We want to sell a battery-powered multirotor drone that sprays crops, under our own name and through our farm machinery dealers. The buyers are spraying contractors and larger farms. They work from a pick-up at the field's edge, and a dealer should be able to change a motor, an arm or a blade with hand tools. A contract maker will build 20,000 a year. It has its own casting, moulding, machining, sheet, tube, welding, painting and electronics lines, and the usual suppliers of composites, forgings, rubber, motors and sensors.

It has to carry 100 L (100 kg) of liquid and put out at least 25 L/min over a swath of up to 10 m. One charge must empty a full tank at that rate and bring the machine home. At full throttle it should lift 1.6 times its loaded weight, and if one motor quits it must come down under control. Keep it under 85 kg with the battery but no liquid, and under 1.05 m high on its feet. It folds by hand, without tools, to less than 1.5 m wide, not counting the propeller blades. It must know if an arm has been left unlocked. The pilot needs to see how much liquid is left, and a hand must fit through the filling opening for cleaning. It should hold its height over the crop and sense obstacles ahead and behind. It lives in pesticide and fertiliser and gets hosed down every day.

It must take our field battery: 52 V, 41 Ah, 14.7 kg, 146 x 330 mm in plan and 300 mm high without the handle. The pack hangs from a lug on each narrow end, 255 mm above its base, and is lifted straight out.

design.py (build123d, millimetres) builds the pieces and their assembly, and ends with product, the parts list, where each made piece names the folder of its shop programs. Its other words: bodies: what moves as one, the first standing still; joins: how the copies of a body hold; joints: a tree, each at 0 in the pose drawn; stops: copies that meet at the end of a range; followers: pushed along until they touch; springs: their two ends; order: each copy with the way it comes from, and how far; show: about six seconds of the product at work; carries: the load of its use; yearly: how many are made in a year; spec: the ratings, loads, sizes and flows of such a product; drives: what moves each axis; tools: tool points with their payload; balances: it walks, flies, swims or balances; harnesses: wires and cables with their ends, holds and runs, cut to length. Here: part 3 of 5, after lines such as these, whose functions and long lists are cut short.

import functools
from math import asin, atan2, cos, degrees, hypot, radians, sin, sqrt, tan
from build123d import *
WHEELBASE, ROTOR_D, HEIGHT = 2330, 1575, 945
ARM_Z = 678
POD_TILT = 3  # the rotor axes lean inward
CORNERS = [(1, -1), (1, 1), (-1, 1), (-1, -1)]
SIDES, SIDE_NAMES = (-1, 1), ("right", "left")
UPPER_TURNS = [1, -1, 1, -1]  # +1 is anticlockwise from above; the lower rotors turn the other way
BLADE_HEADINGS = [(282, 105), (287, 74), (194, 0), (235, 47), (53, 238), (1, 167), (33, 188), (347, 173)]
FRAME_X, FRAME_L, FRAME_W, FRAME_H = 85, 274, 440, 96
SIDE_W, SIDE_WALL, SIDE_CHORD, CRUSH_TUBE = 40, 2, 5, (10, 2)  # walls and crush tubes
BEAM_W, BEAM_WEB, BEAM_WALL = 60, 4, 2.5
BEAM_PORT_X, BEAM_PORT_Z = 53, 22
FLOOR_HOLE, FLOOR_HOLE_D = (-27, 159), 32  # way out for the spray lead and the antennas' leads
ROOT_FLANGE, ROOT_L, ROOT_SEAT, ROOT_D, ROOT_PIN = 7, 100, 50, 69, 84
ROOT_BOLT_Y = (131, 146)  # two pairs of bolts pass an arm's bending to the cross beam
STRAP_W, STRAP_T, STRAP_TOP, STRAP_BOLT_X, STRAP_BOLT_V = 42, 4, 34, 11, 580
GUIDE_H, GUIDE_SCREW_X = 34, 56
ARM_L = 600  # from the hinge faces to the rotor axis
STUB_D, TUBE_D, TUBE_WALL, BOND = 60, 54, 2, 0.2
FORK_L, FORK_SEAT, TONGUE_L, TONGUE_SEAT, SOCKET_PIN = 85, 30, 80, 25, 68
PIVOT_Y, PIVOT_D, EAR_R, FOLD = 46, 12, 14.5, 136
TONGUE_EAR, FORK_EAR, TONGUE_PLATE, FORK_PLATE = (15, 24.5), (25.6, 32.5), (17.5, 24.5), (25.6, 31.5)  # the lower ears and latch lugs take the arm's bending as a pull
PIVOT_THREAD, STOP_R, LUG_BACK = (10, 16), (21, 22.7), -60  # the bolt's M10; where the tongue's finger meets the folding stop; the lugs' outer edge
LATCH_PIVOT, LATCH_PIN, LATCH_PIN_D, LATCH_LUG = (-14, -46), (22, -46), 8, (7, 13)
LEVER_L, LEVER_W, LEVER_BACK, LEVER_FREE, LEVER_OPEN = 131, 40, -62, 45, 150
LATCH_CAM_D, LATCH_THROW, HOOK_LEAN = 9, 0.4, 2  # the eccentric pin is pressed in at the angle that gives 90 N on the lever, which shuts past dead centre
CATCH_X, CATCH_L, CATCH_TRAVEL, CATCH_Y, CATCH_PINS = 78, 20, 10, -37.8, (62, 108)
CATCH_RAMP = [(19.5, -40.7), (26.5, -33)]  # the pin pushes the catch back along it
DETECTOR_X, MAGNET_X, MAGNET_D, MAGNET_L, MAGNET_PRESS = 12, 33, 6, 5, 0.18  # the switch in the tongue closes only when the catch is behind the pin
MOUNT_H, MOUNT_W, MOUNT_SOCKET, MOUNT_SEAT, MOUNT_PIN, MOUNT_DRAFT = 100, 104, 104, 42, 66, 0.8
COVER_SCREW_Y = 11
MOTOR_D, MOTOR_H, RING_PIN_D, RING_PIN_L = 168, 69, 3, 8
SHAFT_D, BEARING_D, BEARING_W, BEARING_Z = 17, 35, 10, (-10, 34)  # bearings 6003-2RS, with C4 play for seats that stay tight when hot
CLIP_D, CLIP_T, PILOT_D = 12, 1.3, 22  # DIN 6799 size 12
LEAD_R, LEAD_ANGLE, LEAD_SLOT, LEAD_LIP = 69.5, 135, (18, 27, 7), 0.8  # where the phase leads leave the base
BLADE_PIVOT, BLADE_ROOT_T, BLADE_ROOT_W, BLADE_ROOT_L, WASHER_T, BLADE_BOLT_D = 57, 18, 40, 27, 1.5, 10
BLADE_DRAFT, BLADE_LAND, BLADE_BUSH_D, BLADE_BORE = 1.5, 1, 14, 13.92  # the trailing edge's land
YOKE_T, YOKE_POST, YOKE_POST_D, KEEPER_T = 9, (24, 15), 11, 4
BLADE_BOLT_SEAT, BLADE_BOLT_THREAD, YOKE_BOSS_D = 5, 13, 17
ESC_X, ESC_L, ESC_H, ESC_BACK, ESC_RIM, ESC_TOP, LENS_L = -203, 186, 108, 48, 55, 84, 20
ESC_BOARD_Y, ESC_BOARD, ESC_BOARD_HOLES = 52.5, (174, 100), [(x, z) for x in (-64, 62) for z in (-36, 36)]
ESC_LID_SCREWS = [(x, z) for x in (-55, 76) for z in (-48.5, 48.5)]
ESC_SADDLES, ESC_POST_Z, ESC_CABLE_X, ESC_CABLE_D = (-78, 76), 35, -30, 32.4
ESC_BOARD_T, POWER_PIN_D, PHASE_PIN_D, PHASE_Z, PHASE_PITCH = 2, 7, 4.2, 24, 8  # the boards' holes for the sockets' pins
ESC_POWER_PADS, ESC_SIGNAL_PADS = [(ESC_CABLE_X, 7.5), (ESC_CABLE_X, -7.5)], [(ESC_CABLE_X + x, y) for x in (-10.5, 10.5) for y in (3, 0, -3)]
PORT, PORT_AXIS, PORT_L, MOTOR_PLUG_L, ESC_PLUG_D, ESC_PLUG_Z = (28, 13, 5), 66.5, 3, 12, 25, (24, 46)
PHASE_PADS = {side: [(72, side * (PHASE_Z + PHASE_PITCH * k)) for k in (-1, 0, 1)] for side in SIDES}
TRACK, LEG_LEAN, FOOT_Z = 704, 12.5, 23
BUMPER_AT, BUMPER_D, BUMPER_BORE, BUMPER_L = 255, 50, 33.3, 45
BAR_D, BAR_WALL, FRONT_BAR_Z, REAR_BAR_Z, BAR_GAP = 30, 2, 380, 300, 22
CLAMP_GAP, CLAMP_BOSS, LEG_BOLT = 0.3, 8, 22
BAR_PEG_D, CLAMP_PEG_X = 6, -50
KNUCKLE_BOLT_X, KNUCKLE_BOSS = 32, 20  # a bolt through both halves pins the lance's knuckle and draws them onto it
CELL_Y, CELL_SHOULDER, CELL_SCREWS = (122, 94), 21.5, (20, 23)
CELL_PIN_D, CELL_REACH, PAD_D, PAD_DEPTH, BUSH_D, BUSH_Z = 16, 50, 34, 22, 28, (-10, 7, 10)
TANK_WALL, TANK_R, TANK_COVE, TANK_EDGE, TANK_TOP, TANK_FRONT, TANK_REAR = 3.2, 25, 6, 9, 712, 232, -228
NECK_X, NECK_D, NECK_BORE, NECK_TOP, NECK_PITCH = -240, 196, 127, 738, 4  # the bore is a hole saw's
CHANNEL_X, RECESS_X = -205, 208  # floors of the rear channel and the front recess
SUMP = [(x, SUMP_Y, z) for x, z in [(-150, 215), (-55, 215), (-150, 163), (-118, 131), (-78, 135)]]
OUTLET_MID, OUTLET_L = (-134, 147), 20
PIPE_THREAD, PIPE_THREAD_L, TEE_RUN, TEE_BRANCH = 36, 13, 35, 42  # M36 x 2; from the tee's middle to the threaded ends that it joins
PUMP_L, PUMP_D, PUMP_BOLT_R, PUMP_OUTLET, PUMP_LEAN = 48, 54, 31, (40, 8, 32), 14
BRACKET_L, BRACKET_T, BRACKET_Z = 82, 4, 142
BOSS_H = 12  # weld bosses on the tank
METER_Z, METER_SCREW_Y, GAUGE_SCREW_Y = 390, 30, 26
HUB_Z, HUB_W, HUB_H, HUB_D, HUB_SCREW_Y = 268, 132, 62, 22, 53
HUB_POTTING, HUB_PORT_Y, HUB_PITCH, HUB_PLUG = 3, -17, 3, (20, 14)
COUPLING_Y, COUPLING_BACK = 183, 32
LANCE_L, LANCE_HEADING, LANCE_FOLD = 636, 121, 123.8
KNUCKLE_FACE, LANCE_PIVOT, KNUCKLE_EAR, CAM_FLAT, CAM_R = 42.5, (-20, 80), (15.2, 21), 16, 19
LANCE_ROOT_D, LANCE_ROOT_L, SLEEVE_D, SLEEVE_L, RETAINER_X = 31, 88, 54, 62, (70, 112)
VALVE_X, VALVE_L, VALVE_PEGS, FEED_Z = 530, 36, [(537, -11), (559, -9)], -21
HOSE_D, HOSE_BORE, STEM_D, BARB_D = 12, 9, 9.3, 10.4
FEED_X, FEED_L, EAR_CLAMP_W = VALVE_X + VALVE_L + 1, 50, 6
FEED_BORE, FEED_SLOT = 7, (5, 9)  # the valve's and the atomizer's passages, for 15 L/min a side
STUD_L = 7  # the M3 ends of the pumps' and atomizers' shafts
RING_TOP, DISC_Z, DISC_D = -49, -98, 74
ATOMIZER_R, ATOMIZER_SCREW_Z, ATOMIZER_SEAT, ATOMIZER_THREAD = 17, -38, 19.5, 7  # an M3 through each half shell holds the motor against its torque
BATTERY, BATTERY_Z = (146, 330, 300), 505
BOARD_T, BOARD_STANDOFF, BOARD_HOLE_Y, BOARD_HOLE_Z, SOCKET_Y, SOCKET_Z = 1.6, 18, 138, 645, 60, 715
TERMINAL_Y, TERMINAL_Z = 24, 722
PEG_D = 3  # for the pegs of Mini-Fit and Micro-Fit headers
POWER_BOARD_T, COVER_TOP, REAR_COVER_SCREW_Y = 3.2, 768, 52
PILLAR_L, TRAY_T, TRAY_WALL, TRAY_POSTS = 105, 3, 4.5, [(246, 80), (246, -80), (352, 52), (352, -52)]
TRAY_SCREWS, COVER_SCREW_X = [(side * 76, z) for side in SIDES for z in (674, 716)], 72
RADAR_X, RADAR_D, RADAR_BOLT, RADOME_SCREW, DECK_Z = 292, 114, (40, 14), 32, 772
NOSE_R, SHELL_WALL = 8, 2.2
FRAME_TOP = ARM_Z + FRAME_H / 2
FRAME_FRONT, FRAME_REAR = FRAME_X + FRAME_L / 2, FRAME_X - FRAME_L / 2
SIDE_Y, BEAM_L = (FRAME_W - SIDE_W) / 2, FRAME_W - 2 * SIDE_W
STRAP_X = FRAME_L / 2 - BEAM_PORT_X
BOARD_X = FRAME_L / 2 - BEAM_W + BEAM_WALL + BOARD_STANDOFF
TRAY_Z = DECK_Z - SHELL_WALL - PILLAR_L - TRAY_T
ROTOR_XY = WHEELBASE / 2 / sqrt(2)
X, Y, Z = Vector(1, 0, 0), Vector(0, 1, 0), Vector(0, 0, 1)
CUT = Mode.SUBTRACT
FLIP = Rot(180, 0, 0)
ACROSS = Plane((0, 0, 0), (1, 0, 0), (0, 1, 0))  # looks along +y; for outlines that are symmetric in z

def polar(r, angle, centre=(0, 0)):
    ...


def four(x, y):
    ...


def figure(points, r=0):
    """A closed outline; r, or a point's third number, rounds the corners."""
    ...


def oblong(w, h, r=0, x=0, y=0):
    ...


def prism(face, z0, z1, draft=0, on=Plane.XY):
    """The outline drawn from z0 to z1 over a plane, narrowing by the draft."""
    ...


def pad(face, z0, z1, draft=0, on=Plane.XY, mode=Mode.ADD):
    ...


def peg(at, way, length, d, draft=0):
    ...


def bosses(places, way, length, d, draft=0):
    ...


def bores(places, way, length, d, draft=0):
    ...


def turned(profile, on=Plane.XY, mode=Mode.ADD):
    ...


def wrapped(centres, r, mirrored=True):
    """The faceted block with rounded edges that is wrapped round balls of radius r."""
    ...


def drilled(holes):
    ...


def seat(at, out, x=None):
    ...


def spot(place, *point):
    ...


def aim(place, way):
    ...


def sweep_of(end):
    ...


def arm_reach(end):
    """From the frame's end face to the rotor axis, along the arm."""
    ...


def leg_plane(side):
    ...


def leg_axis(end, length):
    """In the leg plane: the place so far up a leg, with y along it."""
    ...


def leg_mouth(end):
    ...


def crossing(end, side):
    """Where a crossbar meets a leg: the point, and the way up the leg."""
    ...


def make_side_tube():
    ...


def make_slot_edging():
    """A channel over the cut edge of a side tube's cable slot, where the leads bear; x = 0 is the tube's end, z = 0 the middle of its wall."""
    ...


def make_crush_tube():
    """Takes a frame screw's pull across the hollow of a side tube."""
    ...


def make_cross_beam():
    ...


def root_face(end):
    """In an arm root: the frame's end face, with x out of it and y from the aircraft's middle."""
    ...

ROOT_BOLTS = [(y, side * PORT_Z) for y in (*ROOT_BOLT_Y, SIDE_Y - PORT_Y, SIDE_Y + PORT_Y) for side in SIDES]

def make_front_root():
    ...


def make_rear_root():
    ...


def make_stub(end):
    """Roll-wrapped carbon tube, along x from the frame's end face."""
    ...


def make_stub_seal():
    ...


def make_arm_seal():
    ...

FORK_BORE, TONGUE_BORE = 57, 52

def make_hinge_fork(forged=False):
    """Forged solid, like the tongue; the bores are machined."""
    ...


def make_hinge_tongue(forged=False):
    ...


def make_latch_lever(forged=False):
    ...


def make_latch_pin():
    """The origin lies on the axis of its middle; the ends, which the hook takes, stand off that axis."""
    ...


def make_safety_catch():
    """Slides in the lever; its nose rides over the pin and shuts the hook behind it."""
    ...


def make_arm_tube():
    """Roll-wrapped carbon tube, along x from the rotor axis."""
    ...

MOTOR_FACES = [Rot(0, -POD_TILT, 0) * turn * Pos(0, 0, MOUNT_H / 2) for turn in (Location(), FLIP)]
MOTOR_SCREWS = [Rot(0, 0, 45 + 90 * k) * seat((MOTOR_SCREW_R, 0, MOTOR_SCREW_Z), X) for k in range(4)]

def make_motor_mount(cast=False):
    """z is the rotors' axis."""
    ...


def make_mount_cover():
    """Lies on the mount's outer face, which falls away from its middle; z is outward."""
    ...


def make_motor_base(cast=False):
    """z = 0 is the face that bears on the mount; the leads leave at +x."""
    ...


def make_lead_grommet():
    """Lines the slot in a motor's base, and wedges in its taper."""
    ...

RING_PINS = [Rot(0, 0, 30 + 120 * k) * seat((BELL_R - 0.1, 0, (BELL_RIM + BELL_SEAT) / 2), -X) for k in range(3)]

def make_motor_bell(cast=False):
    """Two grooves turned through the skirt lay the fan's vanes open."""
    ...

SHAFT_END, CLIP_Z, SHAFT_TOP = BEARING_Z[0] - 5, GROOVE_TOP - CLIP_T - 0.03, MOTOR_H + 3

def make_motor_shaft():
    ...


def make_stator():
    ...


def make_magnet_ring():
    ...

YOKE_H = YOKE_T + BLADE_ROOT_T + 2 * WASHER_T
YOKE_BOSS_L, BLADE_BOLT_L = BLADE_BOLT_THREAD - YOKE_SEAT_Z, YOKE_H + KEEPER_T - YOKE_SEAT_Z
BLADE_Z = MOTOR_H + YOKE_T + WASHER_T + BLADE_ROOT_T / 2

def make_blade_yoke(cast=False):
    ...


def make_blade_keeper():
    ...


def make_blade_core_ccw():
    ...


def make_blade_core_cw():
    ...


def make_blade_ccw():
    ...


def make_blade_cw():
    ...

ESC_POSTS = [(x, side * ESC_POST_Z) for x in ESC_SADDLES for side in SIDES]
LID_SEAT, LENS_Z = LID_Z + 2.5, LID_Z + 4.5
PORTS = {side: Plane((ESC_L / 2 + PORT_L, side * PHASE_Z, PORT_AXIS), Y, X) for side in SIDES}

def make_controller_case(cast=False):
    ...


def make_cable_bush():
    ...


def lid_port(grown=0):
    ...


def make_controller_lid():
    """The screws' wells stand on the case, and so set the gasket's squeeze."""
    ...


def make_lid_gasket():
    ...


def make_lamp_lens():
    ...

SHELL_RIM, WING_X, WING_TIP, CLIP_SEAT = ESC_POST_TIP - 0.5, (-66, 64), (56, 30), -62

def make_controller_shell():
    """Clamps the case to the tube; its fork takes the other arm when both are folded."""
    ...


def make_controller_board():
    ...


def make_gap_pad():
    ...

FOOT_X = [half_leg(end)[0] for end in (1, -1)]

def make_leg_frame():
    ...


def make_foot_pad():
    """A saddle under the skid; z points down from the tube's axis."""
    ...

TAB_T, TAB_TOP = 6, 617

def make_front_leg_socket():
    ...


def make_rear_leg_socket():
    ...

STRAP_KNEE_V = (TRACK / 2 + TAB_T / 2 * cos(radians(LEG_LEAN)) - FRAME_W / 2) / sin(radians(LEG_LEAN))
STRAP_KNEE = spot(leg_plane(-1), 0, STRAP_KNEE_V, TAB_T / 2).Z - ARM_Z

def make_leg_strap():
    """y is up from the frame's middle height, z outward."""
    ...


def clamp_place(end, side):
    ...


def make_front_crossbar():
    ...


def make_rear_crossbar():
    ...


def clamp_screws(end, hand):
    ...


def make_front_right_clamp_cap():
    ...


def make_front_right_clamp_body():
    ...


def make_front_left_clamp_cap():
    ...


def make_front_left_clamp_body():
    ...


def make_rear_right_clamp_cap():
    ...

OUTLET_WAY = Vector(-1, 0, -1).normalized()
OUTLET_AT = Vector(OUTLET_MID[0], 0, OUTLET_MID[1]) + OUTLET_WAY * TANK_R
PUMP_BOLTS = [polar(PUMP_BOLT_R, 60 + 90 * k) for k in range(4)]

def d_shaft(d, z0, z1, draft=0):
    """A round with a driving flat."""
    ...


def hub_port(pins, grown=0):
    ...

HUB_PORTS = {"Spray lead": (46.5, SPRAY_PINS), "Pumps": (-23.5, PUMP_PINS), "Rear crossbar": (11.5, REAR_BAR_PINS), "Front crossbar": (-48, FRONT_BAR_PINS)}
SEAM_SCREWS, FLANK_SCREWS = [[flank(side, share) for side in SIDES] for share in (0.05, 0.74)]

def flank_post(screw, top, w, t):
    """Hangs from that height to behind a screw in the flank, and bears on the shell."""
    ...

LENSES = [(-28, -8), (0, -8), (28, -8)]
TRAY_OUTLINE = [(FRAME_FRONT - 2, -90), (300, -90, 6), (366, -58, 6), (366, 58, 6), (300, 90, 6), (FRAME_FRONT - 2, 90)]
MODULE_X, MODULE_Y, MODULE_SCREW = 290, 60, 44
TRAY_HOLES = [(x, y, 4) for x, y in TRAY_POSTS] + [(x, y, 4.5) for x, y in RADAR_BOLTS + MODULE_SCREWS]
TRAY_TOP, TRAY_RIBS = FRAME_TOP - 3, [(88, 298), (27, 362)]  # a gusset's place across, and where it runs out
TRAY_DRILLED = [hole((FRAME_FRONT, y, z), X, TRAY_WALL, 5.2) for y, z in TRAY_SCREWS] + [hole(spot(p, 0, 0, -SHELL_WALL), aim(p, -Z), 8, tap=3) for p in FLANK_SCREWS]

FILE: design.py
def make_avionics_tray(cast=False):
    """Four gussets carry the nose from a wall that is bolted to the beam in two rows."""
    x, floor = FRAME_FRONT, TRAY_Z + TRAY_T
    with BuildPart() as part:
        pad(figure(TRAY_OUTLINE), floor, TRAY_Z, 2)
        pad(oblong(2 * TRAY_WALL, 180, 0, x), floor, TRAY_TOP, 0.7)
        for side, screw in zip(SIDES, FLANK_SCREWS):
            for y, toe in TRAY_RIBS:
                slope = figure([(x, floor), (toe, floor), (toe - 1, floor + 3), (x + 10, TRAY_TOP), (x, TRAY_TOP)])
                add(prism(oblong(300, 4, 0, x, side * y), floor, TRAY_TOP, 0.7) & prism(slope, -100, 100, on=Plane.XZ))
            tip = spot(screw, 0, 0, -SHELL_WALL - 3.5)
            pad(figure([(tip.X - 16, side * 88), (tip.X + 16, side * 88), (tip.X + 3.5, tip.Y - side * 2.5), (tip.X - 3.5, tip.Y + side * 2.5)]), floor, TRAY_Z - 1, 2)
            add(flank_post(screw, floor, 10, 6.5))
        split(bisect_by=Plane.YZ.offset(x))
        for u, v, d in TRAY_HOLES:
            bores([(u, v, floor)], -Z, TRAY_T, d, -2)
        if not cast:
            drilled(TRAY_DRILLED)
    return part.part


RADOME_H = HEIGHT - DECK_Z
RADOME_SEAT = RADOME_H - 14


def make_radome():
    r = RADAR_D / 2
    with BuildPart() as part:
        turned([(0, 0), (r, 0), (r - 2.6, RADOME_H - 24), (r - 3.1, RADOME_H - 23.5), (r - 3.6, RADOME_H, 9), (0, RADOME_H)])
        turned([(0, 0), (r - 2.5, 0), (r - 5.6, RADOME_H - 2.3, 7), (0, RADOME_H - 2.3)], mode=CUT)
        wells = [(x, y, RADOME_SEAT) for x, y in four(RADOME_SCREW, RADOME_SCREW)]
        bosses(wells, Z, 12, 10, -1)
        bores([(x, y, z + 2.5) for x, y, z in wells], Z, 14, 6.4, -2)
        bores(wells, Z, 2.5, 3.4)
    return part.part


def make_rear_cover():
    """Over the power board; x from the beam's outer face inward, z from the frame's top."""
    h, foot = COVER_TOP - FRAME_TOP, FRAME_L / 2 - COVER_SCREW_X
    centres = [(x, BEAM_L / 2 - 6, 0) for x in (6, BEAM_W - 6)] + [(x, 110, h - 6) for x in (8, BEAM_W - 7)]
    with BuildPart() as part:
        add(wrapped(centres, 6))
        for side in SIDES:
            pad(figure([(u, side * v) for u, v in [(foot - 45, 172), (foot - 8, 172), (foot + 6, SIDE_Y - 7), (foot + 6, SIDE_Y + 7), (foot - 10, SIDE_Y + 7)]], 3), 0, SHELL_WALL, 3)
            bores([(foot, side * SIDE_Y, 0)], Z, 3, 4.4, -2)
        add(wrapped(centres, 6 - SHELL_WALL), mode=CUT)
        split(bisect_by=Plane.XY)
        pad(oblong(22, 84, 3, BEAM_W / 2), h - 3, h, mode=CUT)
        bores([(BEAM_W / 2, side * REAR_COVER_SCREW_Y, h) for side in SIDES], -Z, 3, 4.5)
    return part.part


# The boards in the beams: x across the aircraft, y up from the floor less ARM_Z
BEAM_BOARD_HOLES = [(side * BOARD_HOLE_Y, BOARD_HOLE_Z - ARM_Z) for side in SIDES]
BEAM_BOARD_TOP_HOLES = [(side * SOCKET_Y, SOCKET_Z - ARM_Z) for side in SIDES]
TERMINALS = [(side * TERMINAL_Y, TERMINAL_Z - ARM_Z) for side in SIDES]
ARM_POLE, ARM_SOCKET_L, ARM_PLUG_L, ARM_BARB = 7.5, 20, 24, 17
ARM_SOCKETS = [Pos(-26 * sy, 16 * sx - 8, POWER_BOARD_T) * Rot(0, 0, 90 + 90 * sy) for sx, sy in CORNERS]
ARM_PADS = [[tuple(round(v, 2) for v in spot(socket, 0, side * ARM_POLE))[:2] for side in (1, -1)] for socket in ARM_SOCKETS]
POWER_OUTLINE = [(-146, -41), (146, -41), (146, -10), (116, 44), (62, 44), (52, 62), (-52, 62), (-62, 44), (-116, 44), (-146, -10)]
SIGNAL_OUTLINE = [(-146, -41), (146, -41), (146, -10), (126, 44), (-126, 44), (-146, -10)]


def make_power_board():
    with BuildPart() as part:
        pad(figure(POWER_OUTLINE, 4), 0, POWER_BOARD_T)
        bores([(x, y, 0) for x, y in BEAM_BOARD_HOLES], Z, POWER_BOARD_T, 4.3)
        bores([(x, y, 0) for x, y in TERMINALS], Z, POWER_BOARD_T, 8.4)
        bores(sum(ARM_PADS, []), Z, POWER_BOARD_T, POWER_PIN_D)
        bores([(98, 22.6), (98, 39.4), (-91.7, 33)], Z, POWER_BOARD_T, PEG_D)
    return part.part


def make_signal_board():
    with BuildPart() as part:
        pad(figure(SIGNAL_OUTLINE, 4), 0, BOARD_T)
        bores([(x, y, 0) for x, y in BEAM_BOARD_HOLES + BEAM_BOARD_TOP_HOLES], Z, BOARD_T, 4.3)
        bores([(74, 0.4), (74, -16.4), (-74, 7.6), (-74, 24.4), (71.7, 20)], Z, BOARD_T, PEG_D)
    return part.part


# Standard parts and bought units

def hexagon(across):
    return figure([polar(across / sqrt(3), 60 * k) for k in range(6)])


@functools.cache
def make_cap_screw(d, length):
    head, key = {3: (5.5, 2.5), 4: (7, 3), 5: (8.5, 4), 6: (10, 5)}[d]
    with BuildPart() as part:
        turned([(0, -length), (d / 2 - 0.4, -length), (d / 2, 0.4 - length), (d / 2, 0), (head / 2, 0), (head / 2, 0.9 * d), (0.45 * head, d), (0, d)])
        pad(hexagon(key), d, 0.45 * d, mode=CUT)
    return part.part


@functools.cache
def make_button_screw(d, length):
    head, key = {3: (5.7, 2), 4: (7.6, 2.5), 5: (9.5, 3), 8: (14, 5)}[d]
    with BuildPart() as part:
        turned([(0, -length), (d / 2 - 0.4, -length), (d / 2, 0.4 - length), (d / 2, 0), (head / 2, 0), (head / 2, 0.1 * d), (0.4 * head, 0.37 * d), (0.62 * key, 0.55 * d), (0, 0.55 * d)])
        pad(hexagon(key), d, 0.2 * d, mode=CUT)
    return part.part


@functools.cache
def make_tapping_screw(d, length):
    with BuildPart() as part:
        turned([(0, -length), (0.1 * d, -length), (d / 2, 0.8 * d - length), (d / 2, 0), (0.95 * d, 0), (0.95 * d, 0.48 * d), (0.62 * d, 0.83 * d), (0, 0.83 * d)])
        for w, h in ((d, 0.7), (0.7, d)):
            pad(oblong(w, h), d, 0.4 * d, mode=CUT)
    return part.part


def make_shoulder_screw(d, length, thread, thread_l):
    with BuildPart() as part:
        turned([(0, -length - thread_l), (thread / 2, -length - thread_l), (thread / 2, -length), (d / 2 - 0.01, -length), (d / 2 - 0.01, 0), (0.8 * d, 0), (0.8 * d, 0.4 * d), (0.72 * d, 0.5 * d), (0, 0.5 * d)])
        pad(hexagon(d / 2), d, 1, mode=CUT)
    return part.part


@functools.cache
def make_lock_nut(d):
    across, body, height = {3: (5.5, 2.4, 4), 5: (8, 4.7, 6.2), 6: (10, 5.2, 7), 10: (16, 8.4, 11.4)}[d]
    with BuildPart() as part:
        pad(hexagon(across), 0, body)
        bosses([(0, 0, body)], Z, height - body, 0.94 * across, 20)
        bores([(0, 0, 0)], Z, height, d)
    return part.part


def make_ring(bore, outside, height):
    with BuildPart() as part:
        turned([(bore / 2, 0), (outside / 2, 0), (outside / 2, height), (bore / 2, height)])
    return part.part


LANCE_SPRING = (CAM_FLAT + 4, RETAINER_X[0] + 24, 40, 4)  # from, to, outside, wire
CATCH_SPRING = (CATCH_X + CATCH_L + 0.2, LEVER_L - 3.6, 8, 0.7)
CATCH_SPRING_Y = -49


def make_spring(start, end, outside, wire):
    """The room that the coils take, as fitted."""
    return make_ring(outside - 2 * wire, outside, end - start)


def make_lance_spring():
    return make_spring(*LANCE_SPRING)


def make_catch_spring():
    return make_spring(*CATCH_SPRING)


def make_lance_bumper():
    return make_ring(BUMPER_BORE, BUMPER_D, BUMPER_L)


def make_spacer(across, d, length):
    with BuildPart() as part:
        pad(hexagon(across), 0, length)
        bores([(0, 0, 0)], Z, length, d)
    return part.part


def make_clip(groove, outside, t, mouth):
    with BuildPart() as part:
        add(make_ring(groove, outside, t))
        pad(oblong(outside, mouth, 0, -outside / 2), 0, t, mode=CUT)
    return part.part


def make_dowel(d, length):
    with BuildPart() as part:
        turned([(0, 0), (d / 2 - 0.4, 0), (d / 2, 0.4), (d / 2, length - 0.4), (d / 2 - 0.4, length), (0, length)])
    return part.part


def make_floor_grommet():
    r = FLOOR_HOLE_D / 2
    with BuildPart() as part:
        turned([(r - 3, -2), (r + 3, -2, 1), (r + 3, 0), (r, 0), (r, BEAM_WALL), (r + 3, BEAM_WALL), (r + 3, BEAM_WALL + 2, 1), (r - 3, BEAM_WALL + 2)])
    return part.part


def make_blanking_plug():
    with BuildPart() as part:
        turned([(0, -BEAM_WEB), (2.4, -BEAM_WEB), (2.8, 1 - BEAM_WEB), (2.8, 0), (4.5, 0), (4, 1.2), (0, 1.2)])
    return part.part


def make_o_ring(bore, cord):
    with BuildPart() as part:
        Torus((bore + cord) / 2, cord / 2)
    return part.part


def block(x0, x1, y0, y1, z0, z1, r=0, mode=Mode.ADD):
    pad(oblong(x1 - x0, y1 - y0, r, (x0 + x1) / 2, (y0 + y1) / 2), z0, z1, mode=mode)


LUG_Z, BLADES_X = FRAME_TOP + GUIDE_H, FRAME_REAR + BEAM_W / 2


def make_battery():
    """x from the pack's middle; it hangs by two lugs, rails locate it on the guides, and two barbs latch under them."""
    (l, w, h), low = BATTERY, BATTERY_Z
    with BuildPart() as part:
        pad(oblong(l - 8, w - 8, 10), low + 4, LUG_Z)
        pad(oblong(l, w, 14), low, low + 22)
        for x, y in four(l / 2 - 12, w / 2 - 12):
            pad(oblong(24, 24, 8, x, y), low + 22, LUG_Z)
        for y in (-105, -35, 35, 105):
            pad(oblong(l - 1, 7, 0, 0, y), low + 22, LUG_Z)
        add(wrapped([(side * x, y, z) for side in SIDES for x, y, z in [(l / 2 - 8, w / 2 - 8, LUG_Z + 3), (l / 2 - 8, w / 2 - 8, low + h - 22), (l / 2 - 20, w / 2 - 30, low + h - 8)]], 8))
        pad(oblong(64, 200, 14), low + h, low + h - 22, 15, mode=CUT)
        pad(figure([(-125, low + h - 4), (-70, low + h + 22, 60), (70, low + h + 22, 60), (125, low + h - 4), (101, low + h - 4), (66, low + h + 12, 50), (-66, low + h + 12, 50), (-101, low + h - 4)]),
            -13, 13, on=Plane.YZ)
        block(BLADES_X - FRAME_X - 18, 10 - l / 2, -44, 44, COVER_TOP + 1, low + h - 12, 5)
        block(BLADES_X - FRAME_X - 7, BLADES_X - FRAME_X + 7, -37, 37, COVER_TOP, COVER_TOP + 18, mode=CUT)
        for side in SIDES:
            pad(figure([(side * (w / 2 - 6), LUG_Z), (side * (w / 2 + 26), LUG_Z), (side * (w / 2 + 26), LUG_Z + 12, 5), (side * (w / 2 - 6), LUG_Z + 28)]), -26, 26, on=Plane.YZ)
            pad(figure([(side * y, FRAME_TOP + z) for y, z in [(w / 2 - 5, -50), (w / 2 + 1, -50), (w / 2 + 1, -14), (w / 2 + 3.5, -2), (w / 2 + 3.5, -0.3), (w / 2 - 1, -0.3), (w / 2 - 1, -44), (w / 2 - 5, -44)]]),
                -15, 15, on=Plane.YZ)
            for end in SIDES:
                rail = [(20, w / 2 - 5), (50, w / 2 - 5), (50, w / 2 + 13), (42.3, w / 2 + 13), (42.3, w / 2 + 1.2), (20, w / 2 + 1.2)]
                pad(figure([(end * x, side * y) for x, y in rail]), FRAME_TOP, LUG_Z)
            bosses([(side * 44, 112, low + h - 1)], Z, 2, 13)
    return part.part


def make_battery_socket():
    wall, board = FRAME_REAR + BEAM_W - BEAM_WALL, FRAME_X - BOARD_X
    with BuildPart() as part:
        block(board, wall, -68, 68, ARM_Z + BEAM_PORT_Z + 9, FRAME_TOP)
        block(board, wall - 3, -42, 42, FRAME_TOP, COVER_TOP - 20)
        block(BLADES_X - 16, wall - 5, -60, 60, COVER_TOP - 22, COVER_TOP - SHELL_WALL, 4)
        block(BLADES_X - 10, BLADES_X + 10, -41, 41, COVER_TOP - 4, COVER_TOP + 1, 3)
        add([prism(oblong(13.9, 2, 0, BLADES_X, y), COVER_TOP, COVER_TOP + 17) for y in range(-35, 36, 7)])
        for side in SIDES:
            bores([(board, side * TERMINAL_Y, TERMINAL_Z)], X, 14, 8)
            bores([(wall, side * SOCKET_Y, SOCKET_Z)], -X, 10, 4)
            bores([(BLADES_X, side * REAR_COVER_SCREW_Y, COVER_TOP)], -Z, 12, 4)
    return part.part


def make_motor_socket():
    """Stands on the board behind a port of the lid; z = 0 is the port's mouth."""
    foot, pins = ESC_BOARD_Y + ESC_BOARD_T - PORT_AXIS, PHASE_PADS[1][0][0] - ESC_L / 2 - PORT_L
    with BuildPart() as part:
        block(-15, 15, foot, 7.5, pins - 5, -6.5, 1)
        pad(lid_port(-0.9), -6.5, pins + 2, mode=CUT)
        bosses([(PHASE_PITCH * k, foot, pins) for k in (-1, 0, 1)], -Y, ESC_BOARD_T, PHASE_PIN_D - 0.2)
    return part.part


def make_motor_plug():
    with BuildPart() as part:
        pad(lid_port(-1), 0, -21)
        pad(lid_port(0.25), 0, -5, 1)
        pad(lid_port(2), 0, MOTOR_PLUG_L, 8)
    return part.part


def make_controller_socket():
    """Hangs under the board, on the axis of the case's bush."""
    with BuildPart() as part:
        bosses([(0, 0, ESC_BOARD_Y)], -Z, ESC_BOARD_Y - ESC_PLUG_Z[1], ESC_PLUG_D + 4)
        bosses([(0, y, ESC_BOARD_Y + ESC_BOARD_T) for _, y in ESC_POWER_PADS], -Z, 22, POWER_PIN_D - 0.2)
    return part.part


def make_controller_plug():
    (low, high), r = ESC_PLUG_Z, ESC_PLUG_D / 2
    with BuildPart() as part:
        turned([(0, low), (r, low, 1), (r, high - 2), (r - 0.8, high), (0, high)])
        bores([(0, y, high) for _, y in ESC_POWER_PADS], -Z, 14, POWER_PIN_D - 0.2)
    return part.part


def make_arm_socket():
    """Lies on the power board with its pins at x = 0; a wall parts the two poles."""
    with BuildPart() as part:
        block(-8, ARM_SOCKET_L, -15, 15, 0, 16, 1)
        for side in SIDES:
            pad(oblong(12.6, 12.6, 4 + side, side * ARM_POLE, 8), ARM_SOCKET_L, 2, on=Plane.YZ, mode=CUT)
            pad(oblong(3.4, 13.6, 0, side * ARM_POLE, 8), ARM_BARB + 0.1, 2, on=Plane.YZ, mode=CUT)
            bosses([(0, side * ARM_POLE, 0)], -Z, POWER_BOARD_T + 1, POWER_PIN_D - 0.2)
    return part.part


def make_arm_plug():
    with BuildPart() as part:
        pad(oblong(29, 15, 4, 0, 8), ARM_SOCKET_L, ARM_SOCKET_L + ARM_PLUG_L, 2, Plane.YZ)
        for side in SIDES:
            pad(oblong(12.4, 12.4, 4 + side, side * ARM_POLE, 8), ARM_SOCKET_L, 3, on=Plane.YZ)
            pad(oblong(3, 13.5, 0, side * ARM_POLE, 8), ARM_BARB, ARM_BARB - 3, 12, Plane.YZ)
    return part.part


def make_hub_socket(pins):
    with BuildPart() as part:
        pad(hub_port(pins), BOARD_T, HUB_D)
        pad(hub_port(pins, -1.2), HUB_D, HUB_D - 11, mode=CUT)
    return part.part


def make_hub_plug(pins):
    """Angled; its leads hang down."""
    with BuildPart() as part:
        pad(hub_port(pins, -1.2), HUB_D, HUB_D - 10)
        pad(oblong(HUB_PITCH * len(pins) / 2 + 8, HUB_PLUG[0] + 7, 3, 0, (7 - HUB_PLUG[0]) / 2), HUB_D, HUB_D + HUB_PLUG[1], 2)
        fillet(part.edges().group_by(Axis.Z)[-1], 2)
    return part.part


MODULE_H = 34


def make_module():
    """A sealed, finned electronics case with two lugs."""
    with BuildPart() as part:
        pad(oblong(72, 44, 5), 0, MODULE_H)
        pad(oblong(2 * MODULE_SCREW + 12, 13, 5), 0, 6)
        for x in range(-27, 28, 9):
            for side in SIDES:
                pad(oblong(4, 4, 0, x, side * 22), 6, MODULE_H, mode=CUT)
        bores([(side * MODULE_SCREW, 0, 0) for side in SIDES], Z, 6, 4)
    return part.part


def make_radar():
    with BuildPart() as part:
        turned([(0, 0), (50, 0), (50, 4), (32, 4), (32, 30), (35, 34), (35, 140), (20, RADOME_SEAT), (0, RADOME_SEAT)])
        for turn in (45, -45):
            pad(Rot(0, 0, turn) * oblong(100, 10, 4), RADOME_SEAT - 9, RADOME_SEAT)
        bores([(x, y, 0) for x, y in four(*RADAR_BOLT)], Z, 4, 4.5)
        bores([(x, y, RADOME_SEAT) for x, y in four(RADOME_SCREW, RADOME_SCREW)], -Z, 9, 3)
    return part.part


def make_camera():
    with BuildPart() as part:
        pad(oblong(82, 24, 5, 0, LENSES[0][1]), -SHELL_WALL, -20)
        bosses([(x, y, -3) for x, y in LENSES], Z, 2.5, 15)
    return part.part


def make_height_radar():
    with BuildPart() as part:
        pad(oblong(38, 54, 5), SHELL_WALL, 18)
    return part.part


def make_rtk_antenna():
    with BuildPart() as part:
        turned([(0, -12), (6, -12), (6, 0), (21, 0), (20, 28, 4), (0, 28)])
    return part.part


def make_radio_antenna():
    """Hangs under a stub from its band clip; x along the stub."""
    with BuildPart() as part:
        bosses([(-13, 0, 0)], X, 26, STUB_D + 5)
        pad(oblong(34, 22, 5), -26, -48, 8)
        turned([(0, -46), (5, -46), (3.5, -130, 2), (0, -130)])
        bores([(-20, 0, 0)], X, 40, STUB_D)
    return part.part

def make_detector():
    with BuildPart() as part:
        block(2, TONGUE_SEAT - 1, -TONGUE_BORE / 2, -17, -6, 6)
        add(peg((0, 0, 0), X, TONGUE_SEAT, TONGUE_BORE, 2), mode=Mode.INTERSECT)
        bores([(DETECTOR_X, -TONGUE_BORE / 2, 0)], Y, 7.5, 3)
    return part.part


def make_load_cell():
    """Shear-pin cell with a saddle for the crossbar; z points away from the tank."""
    with BuildPart() as part:
        pad(oblong(56, 56, 5), 0, -12)
        pad(oblong(52, 40, 8), -12, -CELL_SHOULDER, 20)
        turned([(0, -20), (CELL_PIN_D / 2, -20), (CELL_PIN_D / 2, -CELL_REACH, 2), (0, -CELL_REACH)])
        bores([(-40, 0, 0)], X, 80, BAR_D)
        bosses([(0, 0, -BAR_D / 2 - 0.5)], Z, 3, BAR_PEG_D)
        bores([(x, y, 0) for x, y in four(*CELL_SCREWS)], -Z, 11, 4)
    return part.part


def bar_clip(width):
    """The band by which a bought unit grips a crossbar along y."""
    bosses([(0, -width / 2, 0)], Y, width, BAR_D + 6)
    block(-4, 4, -width / 2, width / 2, 0, BAR_D / 2 + 11)
    bosses([(-6, side * width / 4, BAR_D / 2 + 6.5) for side in SIDES], X, 12, 6)
    bores([(0, -width, 0)], Y, 2 * width, BAR_D)


def make_work_lamp():
    with BuildPart() as part:
        pad(oblong(80, 42, 8, 0, -55), -14, 16, on=Plane.YZ)
        pad(oblong(70, 32, 4, 0, -55), 14, 16, on=Plane.YZ, mode=CUT)
        bosses([(14, y, z) for y in range(-26, 27, 13) for z in (-62, -48)], X, 1.8, 10, 30)
        block(-5, 5, -15, 15, -36, -10)
        bar_clip(30)
    return part.part


def make_rear_radar():
    with BuildPart() as part:
        pad(oblong(58, 42, 8, 0, -36), -12, -34, 4, Plane.YZ)
        pad(oblong(48, 32, 4, 0, -36), -33, -34, on=Plane.YZ, mode=CUT)
        for y in range(-18, 19, 6):
            block(-25, -14, y - 1, y + 1, -17, -13)
        block(-16, -2, -15, 15, -34, -6)
        bar_clip(32)
    return part.part


def make_hose_coupling():
    axis = Plane((-COUPLING_BACK, 0, 0), X, Y)
    with BuildPart() as part:
        turned([(4, -27), (6, -27), (6, -20), (8, -20), (8, -10), (12, -9), (12, 9), (8, 10), (8, 20), (6, 20), (6, 27), (4, 27)], axis)
        add([prism(Rot(0, 0, a) * oblong(26.4, 2), -8, 8, on=axis) for a in range(10, 180, 20)])
        for end in SIDES:
            pad(hexagon(18), end * 12, end * 20, on=axis)
        bores([(-COUPLING_BACK, -27, 0)], Y, 54, 8)
        block(10 - COUPLING_BACK, -10, -8, 8, -5, 5)
        bar_clip(24)
    return part.part


METER_PORT = (-16, 11, 54)


def make_flow_meter():
    """x = 0 lies on its bosses."""
    x, y, z = METER_PORT
    with BuildPart() as part:
        pad(oblong(47, 78, 5), 0, -30, 2, Plane.YZ)
        pad(oblong(2 * METER_SCREW_Y + 12, 14, 5), 0, -4, on=Plane.YZ)
        for side in SIDES:
            block(-32, 0, -25, 25, side * 33 - 2, side * 33 + 2, 3)
        for side in SIDES:
            turned([(0, -z), (6, -z), (6, 3 - z), (7.5, 3 - z), (7.5, z - 3), (6, z - 3), (6, z), (0, z)], Plane((x, side * y, 0)))
            add([prism(Pos(x, side * y) * hexagon(17), end * (z - 12), end * (z - 3)) for end in SIDES])
            bores([(x, side * y, -z)], Z, 2 * z, 8)
            bores([(0, side * METER_SCREW_Y, 0)], -X, 4, 4.5)
    return part.part


def make_level_gauge():
    with BuildPart() as part:
        pad(oblong(34, 18, 5), 2.2, BOSS_H + 7, 3)
        pad(oblong(2 * GAUGE_SCREW_Y + 12, 13, 5), BOSS_H, BOSS_H + 4)
        bores([(side * GAUGE_SCREW_Y, 0, BOSS_H) for side in SIDES], Z, 4, 4.5)
    return part.part


ELBOW = (12, 24)


def make_elbow():
    """Screws into a pump's outlet along -z; the hose leaves along +x."""
    with BuildPart() as part:
        turned([(0, -14), (7, -14), (7, 0), (9.5, 0), (9.5, 3), (8, 3), (8, ELBOW[0] + 8, 5), (0, ELBOW[0] + 8)])
        turned([(0, 0), (7, 0), (7, 21), (6, 21), (6, ELBOW[1]), (0, ELBOW[1])], Plane((0, 0, ELBOW[0]), Y, X))
        pad(hexagon(17), 11, 21, on=Plane((0, 0, ELBOW[0]), Y, X))
        bores([(0, 0, -14)], Z, ELBOW[0] + 18.5, 8.4)
        bores([(0, 0, ELBOW[0])], X, ELBOW[1], 8)
    return part.part


PUMP_END, PUMP_SEAL_Z = 92, PUMP_L - 3.5


def make_pump_drive():
    z = PUMP_L
    with BuildPart() as part:
        turned([(2.55, z - 7), (23.7, z - 7), (23.7, PUMP_SEAL_Z - 1.4), (22.4, PUMP_SEAL_Z - 1.4), (22.4, PUMP_SEAL_Z + 1.4), (23.8, PUMP_SEAL_Z + 1.4), (23.8, z), (27, z), (27, z + 4),
                (22, z + 4), (22, PUMP_END - 14), (26, PUMP_END - 13), (26, PUMP_END, 3), (0, PUMP_END), (0, z + 32), (10.05, z + 32), (10.05, z), (2.55, z)])
        bosses([(x, y, z) for x, y in PUMP_BOLTS], Z, 4, 10)
        bosses([(12, 0, PUMP_END)], Z, 10, 14)
        bosses([(*polar(19.5, 45 + 90 * k), PUMP_END) for k in range(4)], Z, 2, 5.5, 15)
        bores([(x, y, z) for x, y in PUMP_BOLTS], Z, 4, 3.8)
    return part.part


def make_pump_rotor():
    with BuildPart() as part:
        add(d_shaft(5, 31, 39))
        bosses([(0, 0, 31)], -Z, STUD_L, 3)
        turned([(0, 39), (2.5, 39), (2.5, PUMP_L + 0.05), (10, PUMP_L + 0.05), (10, PUMP_L + 31.95), (0, PUMP_L + 31.95)])
    return part.part


def hose_tail(at, way, length):
    """A stem with a barb at its end; the clamp sits behind the barb."""
    turned([(0, 0), (STEM_D / 2, 0), (STEM_D / 2, length - 5), (BARB_D / 2, length - 5), (HOSE_BORE / 2 - 0.3, length), (0, length)], Plane(Vector(at), z_dir=way))


def make_ear_clamp():
    """As pinched shut."""
    r = HOSE_D / 2 - 0.2
    with BuildPart() as part:
        bosses([(0, 0, 0)], Z, EAR_CLAMP_W, 2 * r + 1.2)
        block(-2.5, 2.5, 0, r + 3.4, 0, EAR_CLAMP_W, 1)
        block(-1.9, 1.9, r + 1.2, r + 2.8, 0, EAR_CLAMP_W, 0.4, CUT)
        bores([(0, 0, 0)], Z, EAR_CLAMP_W, 2 * r)
    return part.part


def make_atomizer_motor():
    """The liquid runs from the barb down a passage beside the shaft onto the disc."""
    z = RING_TOP
    with BuildPart() as part:
        turned([(0, -8), (15, -8), (ATOMIZER_R, -12), (ATOMIZER_R, z + 3.4), (14.9, z + 3.4), (14.9, z), (23, z), (23, z - 8), (25, z - 8), (24, z - 32), (19, z - 36), (2.55, z - 36), (2.55, z - 30), (8.05, z - 30),
                (8.05, z - 2), (0, z - 2)])
        hose_tail((-14, 0, FEED_Z), -X, 19)
        block(-4, 6, -5, 5, -8, 0)  # the supply's socket
        bores([(-33, 0, FEED_Z)], X, 22, FEED_BORE)
        for side in SIDES:
            bores([(0, side * ATOMIZER_R, ATOMIZER_SCREW_Z)], Y * -side, ATOMIZER_THREAD, 3)
        pad(oblong(*FEED_SLOT, 2.4, -11.5), FEED_Z + 4, z - 36, mode=CUT)
    return part.part


def make_atomizer_rotor():
    z = RING_TOP
    with BuildPart() as part:
        add(d_shaft(5, DISC_Z + 2, DISC_Z + 10))
        bosses([(0, 0, DISC_Z + 2)], -Z, STUD_L, 3)
        turned([(0, DISC_Z + 10), (2.5, DISC_Z + 10), (2.5, z - 29.95), (8, z - 29.95), (8, z - 2.05), (0, z - 2.05)])
    return part.part


def make_valve():
    x0, x1 = VALVE_X, VALVE_X + VALVE_L
    with BuildPart() as part:
        block(x0, x1, -15, 15, -27, 7, 4)
        bosses([(x0, 0, 0)], -X, 10, HOSE_D)
        pad(hexagon(16), x0 - 9, x0 - 1, on=Plane.YZ)  # the nut that clamps the lance's hose
        hose_tail((x1, 0, FEED_Z), X, 15)
        bores([(x0 - 17, 0, 0), (x0 + 18, 0, FEED_Z)], X, 35, FEED_BORE)
        bores([(x0 + 18, 0, 4)], -Z, 29, FEED_BORE + 1)
        bores([(x, -15, z) for x, z in VALVE_PEGS], Y, 30, 4.1)
    return part.part


def make_vent_valve():
    with BuildPart() as part:
        turned([(0, -6), (2.5, -6), (3.7, -3.3), (3.15, -3), (3.15, 0), (11, 0), (11, 2), (8, 3.5), (3, 3.5), (2, 4.5), (0, 4.5)])
        with PolarLocations(6, 4):
            add(prism(oblong(1.6, 5, 0.6), 2.3, 4), mode=CUT)
    return part.part


def make_strainer():
    """A mesh basket that hangs in the tank's mouth."""
    r = NECK_BORE / 2 - 0.5
    with BuildPart() as part:
        turned([(0, -70), (50, -70), (r, -5), (r, 0), (r + 12, 0), (r + 12, 2), (r - 2, 2), (r - 2, -5), (49.5, -69), (0, -69)])
    return part.part


# Places

def turn_between(a, b):
    return (b - a + 180) % 360 - 180


ARMS = [Pos(sx * ROTOR_XY, sy * ROTOR_XY, ARM_Z) * Rot(0, 0, sy * (90 - sx * (90 - sweep_of(sx)))) for sx, sy in CORNERS]
HANDS = [sx * sy for sx, sy in CORNERS]  # +1: the arm folds anticlockwise
HINGES = [arm * Pos(-ARM_L, 0) * Rot(90 - 90 * hand, 0, 0) for arm, hand in zip(ARMS, HANDS)]
ROOTS = [hinge * Pos(ARM_L - arm_reach(sx), 0) for hinge, (sx, _) in zip(HINGES, CORNERS)]
TUBES = [arm * Rot(90 - 90 * sy, 0, 0) for arm, (_, sy) in zip(ARMS, CORNERS)]
ESCS = [tube * Pos(ESC_X, 0) * ACROSS.location for tube in TUBES]
PODS = [arm * Rot(0, -POD_TILT, 0) for arm in ARMS]
FACES = [arm * face for arm in ARMS for face in MOTOR_FACES]
LEVELS = [1, -1] * 4  # upper, lower
BASES = [face * Rot(0, 0, LEAD_ANGLE * LEVELS[m] * CORNERS[m // 2][1]) for m, face in enumerate(FACES)]
MOTOR_SIDES = [round(aim(ESCS[m // 2], Y).Z) * level for m, level in enumerate(LEVELS)]
MOTOR_PORTS = [ESCS[m // 2] * PORTS[side].location for m, side in enumerate(MOTOR_SIDES)]
YOKE_HEADINGS = [a + turn_between(a, b - 180) / 2 for a, b in BLADE_HEADINGS]
ROTORS = [face * Rot(0, 0, level * heading) for face, level, heading in zip(FACES, LEVELS, YOKE_HEADINGS)]
TURNS = [UPPER_TURNS[m // 2] * LEVELS[m] for m in range(8)]
BLADE_LAGS = [round(turn_between(YOKE_HEADINGS[m] + 180 * j, BLADE_HEADINGS[m][j]) * ROTOR_D / (ROTOR_D - 2 * BLADE_PIVOT)) for m in range(8) for j in (0, 1)]
BLADES = [PODS[b // 4] * Rot(0, 0, YOKE_HEADINGS[b // 2] + 180 * b) * Pos(BLADE_PIVOT, 0, LEVELS[b // 2] * (MOUNT_H / 2 + BLADE_Z)) * Rot(0, 0, lag) for b, lag in enumerate(BLADE_LAGS)]
COVERS = [pod * seat((MOUNT_W / 2, 0, 0), X, Y) for pod in PODS]
STUB_SEAL_X, ARM_SEAL_X, ANTENNA_X = ROOT_SEAT + 8, ESC_X + ESC_CABLE_X - 75, 165

LEGS = [leg_plane(side) for side in SIDES]
STRAPS = [seat((FRAME_X + end * STRAP_X, side * FRAME_W / 2, ARM_Z), Y * side, X * -side) for side in SIDES for end in SIDES]
STRAP_BOLTS = [strap * Pos(0, STRAP_KNEE) * Rot(-LEG_LEAN, 0, 0) * Pos(side * STRAP_BOLT_X, STRAP_BOLT_V - STRAP_KNEE_V) for strap in STRAPS for side in SIDES]
LEG_BOLTS = [leg * leg_mouth(end) * Pos(0, LEG_BOLT) * Rot(90 + 90 * side, 0, 0) for leg, side in zip(LEGS, SIDES) for end in SIDES]
BARS = {end: Pos(crossing(end, 1)[0].X, 0, crossing(end, 1)[0].Z) for end in SIDES}


CLAMPS = {end: [clamp_place(end, side) for side in SIDES] for end in SIDES}
CLAMP_BOLTS = [clamp * Pos(x, y) * Rot(90 - 90 * end * side, 0, 0) for end in (1, -1) for clamp, side in zip(CLAMPS[end], SIDES) for x, y in clamp_screws(end, 1)]
KNUCKLE_BOLTS = [clamp * Pos(KNUCKLE_BOLT_X, 0) * Rot(90 + 90 * side, 0, 0) for clamp, side in zip(CLAMPS[-1], SIDES)]
CELLS = [BARS[end] * seat((0, side * y, 0), X * end, Y * end) for end, y in zip((1, -1), CELL_Y) for side in SIDES]
NECK = Pos(NECK_X, 0, NECK_TOP)
OUTLET = seat(OUTLET_AT, OUTLET_WAY, Y)
TEE_AT = OUTLET_AT + OUTLET_WAY * (OUTLET_L + TEE_BRANCH)
TEE = seat(TEE_AT, Y.cross(OUTLET_WAY), -OUTLET_WAY)
PUMPS = [seat(TEE_AT + Y * side * TEE_RUN, Y * side, aim(Rot(0, -PUMP_LEAN, 0), Z)) for side in SIDES]
UNIONS = [OUTLET * Pos(0, 0, OUTLET_L)] + [pump * FLIP for pump in PUMPS]
ELBOWS = [pump * seat(PUMP_OUTLET, X, -Z) for pump in PUMPS]
_ears = [max((spot(pump, x, y, PUMP_L + 4) for x, y in PUMP_BOLTS), key=lambda p: p.X + p.Z) for pump in PUMPS]
BRACKETS = [seat(p, Y * side, (sqrt(BRACKET_L ** 2 - (BRACKET_Z - p.Z) ** 2), 0, BRACKET_Z - p.Z)) for p, side in zip(_ears, SIDES)]
PUMP_SCREWS = [pump * Pos(x, y, PUMP_L + 4 + BRACKET_T * (spot(pump, x, y, PUMP_L + 4) == p)) for pump, p in zip(PUMPS, _ears) for x, y in PUMP_BOLTS]
METER = Pos(CHANNEL_X - BOSS_H, 0, METER_Z)
HUB = seat((RECESS_X + BOSS_H, 0, HUB_Z), X, Y)
HUB_SOCKETS = {name: HUB * Pos(x, HUB_PORT_Y) for name, (x, _) in HUB_PORTS.items()}
_sump = Vector(SUMP[1][0] - SUMP[4][0], 0, SUMP[1][2] - SUMP[4][2])
GAUGE = seat(Vector(SUMP[4][0], 0, SUMP[4][2]) + _sump * 0.2 + Y.cross(_sump).normalized() * TANK_R, Y.cross(_sump), Y)
SUMP_BOSSES = [GAUGE * Pos(side * GAUGE_SCREW_Y, 0) for side in SIDES] + [seat(spot(p, BRACKET_L, 0, -BOSS_H), aim(p, Z), X) for p in BRACKETS]

KNUCKLES = [Pos(crossing(-1, side)[0]) * Rot(90 - 90 * side, 0, 0) for side in SIDES]
LANCES = [Pos(spot(knuckle, *LANCE_PIVOT)) * Rot(0, 0, side * LANCE_HEADING) for knuckle, side in zip(KNUCKLES, SIDES)]
HEADS = [lance * Plane.XZ.location for lance in LANCES]
ATOMIZERS = [lance * Pos(LANCE_L, 0) for lance in LANCES]
TRUNNION_L = 7

POWER_BOARD = seat((FRAME_X - BOARD_X, 0, ARM_Z), -X, -Y)
SIGNAL_BOARD = seat((FRAME_X + BOARD_X, 0, ARM_Z), X, Y)
BOARD_POSTS = [POWER_BOARD * Pos(*p) for p in BEAM_BOARD_HOLES] + [SIGNAL_BOARD * Pos(*p) for p in BEAM_BOARD_HOLES + BEAM_BOARD_TOP_HOLES]
MODULES = [Pos(MODULE_X, side * MODULE_Y, TRAY_Z + TRAY_T) for side in SIDES]
ROOT_SCREWS = [root * root_face(sx) * seat((0, y, z), X, Y) for root, (sx, _) in zip(ROOTS, CORNERS) for y, z in ROOT_BOLTS]
ALONG = Plane.YZ.location  # lays a part's z along x


def copies(part, places, *within):
    """The part at each place, or at each of the positions within each place."""
    return [place * inner * part for place in places for inner in within or [Location()]]


if __name__ == "__main__":
    assembly = Compound(children=[
        *copies(make_side_tube(), [Pos(FRAME_X, side * SIDE_Y, ARM_Z) * Rot(0, 0, 90 - 90 * side) for side in SIDES]),  # Side tube
        *copies(make_slot_edging(), [seat((FRAME_X + end * FRAME_L / 2, side * (BEAM_L + SIDE_WALL) / 2, ARM_Z), Y, X * end) for side in SIDES for end in SIDES]),  # Slot edging
        *copies(make_cross_beam(), [Pos(FRAME_FRONT, 0, ARM_Z), Pos(FRAME_REAR, 0, ARM_Z) * Rot(0, 0, 180)]),  # Cross beam
        *copies(make_floor_grommet(), [Pos(FRAME_X + x, y, ARM_Z - FRAME_H / 2) for x, y in four(FRAME_L / 2 + FLOOR_HOLE[0], FLOOR_HOLE[1])]),  # Floor grommet
        *copies(make_front_root(), ROOTS[:2]),  # Front root
        *copies(make_rear_root(), ROOTS[2:]),  # Rear root
        *copies(make_cap_screw(6, 20), ROOT_SCREWS, Pos(0, 0, ROOT_FLANGE)),  # Root screw
        *copies(make_lock_nut(6), [p for p, (y, _) in zip(ROOT_SCREWS, 4 * ROOT_BOLTS) if y in ROOT_BOLT_Y], Pos(0, 0, -BEAM_WEB) * FLIP),  # Root nut
        *copies(make_stub(1), ROOTS[:2]),  # Front stub
        *copies(make_stub(-1), ROOTS[2:]),  # Rear stub
        *copies(make_stub_seal(), ROOTS, Pos(STUB_SEAL_X, 0) * ALONG),  # Stub seal
        *copies(make_button_screw(3, 6), ROOTS, seat((ROOT_PIN, 33.45, 0), Y)),  # Root pin screw
        *copies(make_radio_antenna(), ARMS[2:], Pos(ANTENNA_X - arm_reach(-1), 0)),  # Radio antenna
        *copies(make_hinge_fork(), HINGES),  # Hinge fork
        *copies(make_button_screw(3, 6), HINGES, seat((-SOCKET_PIN, 33.6, 0), Y)),  # Fork pin screw
        *copies(make_detector(), HINGES),  # Arm detector
        *copies(make_button_screw(3, 12), HINGES, seat((DETECTOR_X, -31.62, 0), -Y)),  # Detector screw
        *copies(make_shoulder_screw(PIVOT_D, 2 * FORK_EAR[1], *PIVOT_THREAD), HINGES, Pos(0, PIVOT_Y, FORK_EAR[1])),  # Hinge bolt
        *copies(make_lock_nut(PIVOT_THREAD[0]), HINGES, Pos(0, PIVOT_Y, -FORK_EAR[1]) * FLIP),  # Hinge nut
        *copies(make_ring(PIVOT_D + 0.2, 24, 1), HINGES, *[Pos(0, PIVOT_Y) * turn * Pos(0, 0, FORK_EAR[0] - 1) for turn in (Location(), FLIP)]),  # Hinge spacer
        *copies(make_dowel(LATCH_PIN_D, LEVER_W), HINGES, Pos(*LATCH_PIVOT, -LEVER_W / 2)),  # Lever pin
        *copies(make_latch_lever(), HINGES),  # Latch lever
        *copies(make_dowel(4, LEVER_W), HINGES, *[Pos(x, CATCH_Y + 2.1, -LEVER_W / 2) for x in CATCH_PINS]),  # Catch pin
        *copies(make_safety_catch(), HINGES),  # Safety catch
        *copies(make_catch_spring(), HINGES, Pos(CATCH_SPRING[0], CATCH_SPRING_Y) * ALONG),  # Catch spring
        *copies(make_hinge_tongue(), HINGES),  # Hinge tongue
        *copies(make_button_screw(3, 6), HINGES, seat((SOCKET_PIN, 30.85, 0), Y)),  # Tongue pin screw
        *copies(make_latch_pin(), HINGES, Pos(*LATCH_PIN) * Pos(0, -LATCH_THROW)),  # Latch pin
        *copies(make_dowel(MAGNET_D, MAGNET_L), HINGES, seat((MAGNET_X, CATCH_RAMP[1][1], 0), -Y)),  # Arm magnet
        *copies(make_arm_tube(), TUBES),  # Arm tube
        *copies(make_arm_seal(), ARMS, Pos(ARM_SEAL_X, 0) * ALONG),  # Arm seal
        *copies(make_motor_mount(), PODS),  # Motor mount
        *copies(make_button_screw(3, 6), ARMS, *[seat((-MOUNT_PIN, 0, level * 30.88), Z * level) for level in (1, -1)]),  # Mount pin screw
        *copies(make_mount_cover(), COVERS),  # Mount cover
        *copies(make_button_screw(3, 6), COVERS, *[Pos(side * COVER_SCREW_Y, 0, 2) for side in SIDES]),  # Mount cover screw
        *copies(make_motor_base(), BASES),  # Motor base
        *copies(make_lead_grommet(), BASES, Pos(LEAD_R, 0)),  # Lead grommet
        *copies(make_cap_screw(5, 16), FACES, *MOTOR_SCREWS),  # Motor screw
        *copies(make_stator(), BASES),  # Stator
        *copies(make_ring(23.4, BEARING_D, BEARING_W), FACES, *[Pos(0, 0, z) for z in BEARING_Z]),  # Bearing outer ring
        *copies(make_ring(SHAFT_D, 23.3, BEARING_W), FACES, *[Pos(0, 0, z) for z in BEARING_Z]),  # Bearing inner ring
        *copies(make_motor_shaft(), ROTORS),  # Motor shaft
        *copies(make_clip(CLIP_D, 23, CLIP_T, 10.5), FACES, Pos(0, 0, CLIP_Z)),  # Shaft clip
        *copies(make_motor_bell(), ROTORS),  # Motor bell
        *copies(make_magnet_ring(), ROTORS),  # Magnet ring
        *copies(make_dowel(RING_PIN_D, RING_PIN_L), ROTORS, *RING_PINS),  # Ring pin
        *copies(make_blade_yoke(), ROTORS, Pos(0, 0, MOTOR_H)),  # Blade yoke
        *copies(make_blade_keeper(), ROTORS, Pos(0, 0, MOTOR_H + YOKE_H)),  # Blade keeper
        *copies(make_button_screw(5, 45), ROTORS, *[Pos(x, y, MOTOR_H + YOKE_H + KEEPER_T) for x, y in four(*YOKE_POST)]),  # Yoke screw
        *copies(make_shoulder_screw(BLADE_BOLT_D, BLADE_BOLT_L, 8, BLADE_BOLT_THREAD), ROTORS, *[Pos(end * BLADE_PIVOT, 0, MOTOR_H + YOKE_H + KEEPER_T) for end in (1, -1)]),  # Blade bolt
        *copies(make_ring(BLADE_BOLT_D + 0.4, 30, WASHER_T), BLADES, Pos(0, 0, BLADE_ROOT_T / 2), Pos(0, 0, -BLADE_ROOT_T / 2 - WASHER_T)),  # Blade washer
        *copies(make_ring(BLADE_BOLT_D + 0.06, BLADE_BUSH_D, BLADE_ROOT_T), BLADES, Pos(0, 0, -BLADE_ROOT_T / 2)),  # Blade bush
        *copies(make_blade_core_ccw(), [p for b, p in enumerate(BLADES) if TURNS[b // 2] > 0]),  # Blade core CCW
        *copies(make_blade_core_cw(), [p for b, p in enumerate(BLADES) if TURNS[b // 2] < 0]),  # Blade core CW
        *copies(make_blade_ccw(), [p for b, p in enumerate(BLADES) if TURNS[b // 2] > 0]),  # Blade CCW
        *copies(make_blade_cw(), [p for b, p in enumerate(BLADES) if TURNS[b // 2] < 0]),  # Blade CW
        *copies(make_controller_case(), ESCS),  # Controller case
        *copies(make_cable_bush(), ESCS, Pos(ESC_CABLE_X, 0, 27.2)),  # Cable bush
        *copies(make_controller_shell(), ESCS),  # Controller shell
        *copies(make_cap_screw(4, 12), ESCS, *[Pos(x, y, SHELL_RIM - 4) * FLIP for x, y in ESC_POSTS]),  # Shell screw
        *copies(make_gap_pad(), ESCS),  # Gap pad
        *copies(make_controller_board(), ESCS, Pos(0, 0, ESC_BOARD_Y)),  # Controller board
        *copies(make_button_screw(3, 8), ESCS, *[Pos(x, y, ESC_BOARD_Y + ESC_BOARD_T) for x, y in ESC_BOARD_HOLES]),  # Controller board screw
        *copies(make_controller_lid(), ESCS),  # Controller lid
        *copies(make_lid_gasket(), ESCS),  # Lid gasket
        *copies(make_controller_socket(), ESCS, Pos(ESC_CABLE_X, 0)),  # Controller socket
        *copies(make_controller_plug(), ESCS, Pos(ESC_CABLE_X, 0)),  # Controller plug
        *copies(make_motor_socket(), MOTOR_PORTS),  # Motor socket
        *copies(make_motor_plug(), MOTOR_PORTS),  # Motor plug
        *copies(make_cap_screw(3, 10), ESCS, *[Pos(x, y, LID_SEAT) for x, y in ESC_LID_SCREWS]),  # Lid screw
        *copies(make_lamp_lens(), ESCS[:2]),  # Red lens
        *copies(make_lamp_lens(), ESCS[2:]),  # Green lens
        *copies(make_leg_strap(), STRAPS),  # Leg strap
        *copies(make_crush_tube(), STRAPS, *[Pos(0, side * BEAM_PORT_Z) * FLIP for side in SIDES]),  # Crush tube
        *copies(make_cap_screw(5, 55), STRAPS, *[Pos(0, side * BEAM_PORT_Z, STRAP_T) for side in SIDES]),  # Frame screw
        *copies(make_cap_screw(6, 20), STRAP_BOLTS, Pos(0, 0, STRAP_T)),  # Strap bolt
        *copies(make_lock_nut(6), STRAP_BOLTS, Pos(0, 0, -TAB_T) * FLIP),  # Strap nut
        *copies(make_front_leg_socket(), LEGS, leg_mouth(1)),  # Front leg socket
        *copies(make_rear_leg_socket(), LEGS, leg_mouth(-1)),  # Rear leg socket
        *copies(make_cap_screw(5, 55), LEG_BOLTS, Pos(0, 0, 22)),  # Leg bolt
        *copies(make_lock_nut(5), LEG_BOLTS, Pos(0, 0, -22) * FLIP),  # Leg nut
        *copies(make_leg_frame(), LEGS),  # Leg frame
        *copies(make_foot_pad(), [Pos(x, side * TRACK / 2, FOOT_Z) * Rot(0, 0, 90 - 90 * side) * FLIP for side in SIDES for x in FOOT_X]),  # Foot pad
        *copies(make_lance_bumper(), LEGS, leg_axis(1, BUMPER_AT) * ACROSS.location),  # Lance bumper
        BARS[1] * make_front_crossbar(),  # Front crossbar-1
        BARS[-1] * make_rear_crossbar(),  # Rear crossbar-1
        CLAMPS[1][0] * FLIP * make_front_right_clamp_cap(),  # Front right clamp cap-1
        CLAMPS[1][0] * make_front_right_clamp_body(),  # Front right clamp body-1
        CLAMPS[1][1] * make_front_left_clamp_cap(),  # Front left clamp cap-1
        CLAMPS[1][1] * FLIP * make_front_left_clamp_body(),  # Front left clamp body-1
        CLAMPS[-1][0] * make_rear_right_clamp_cap(),  # Rear right clamp cap-1
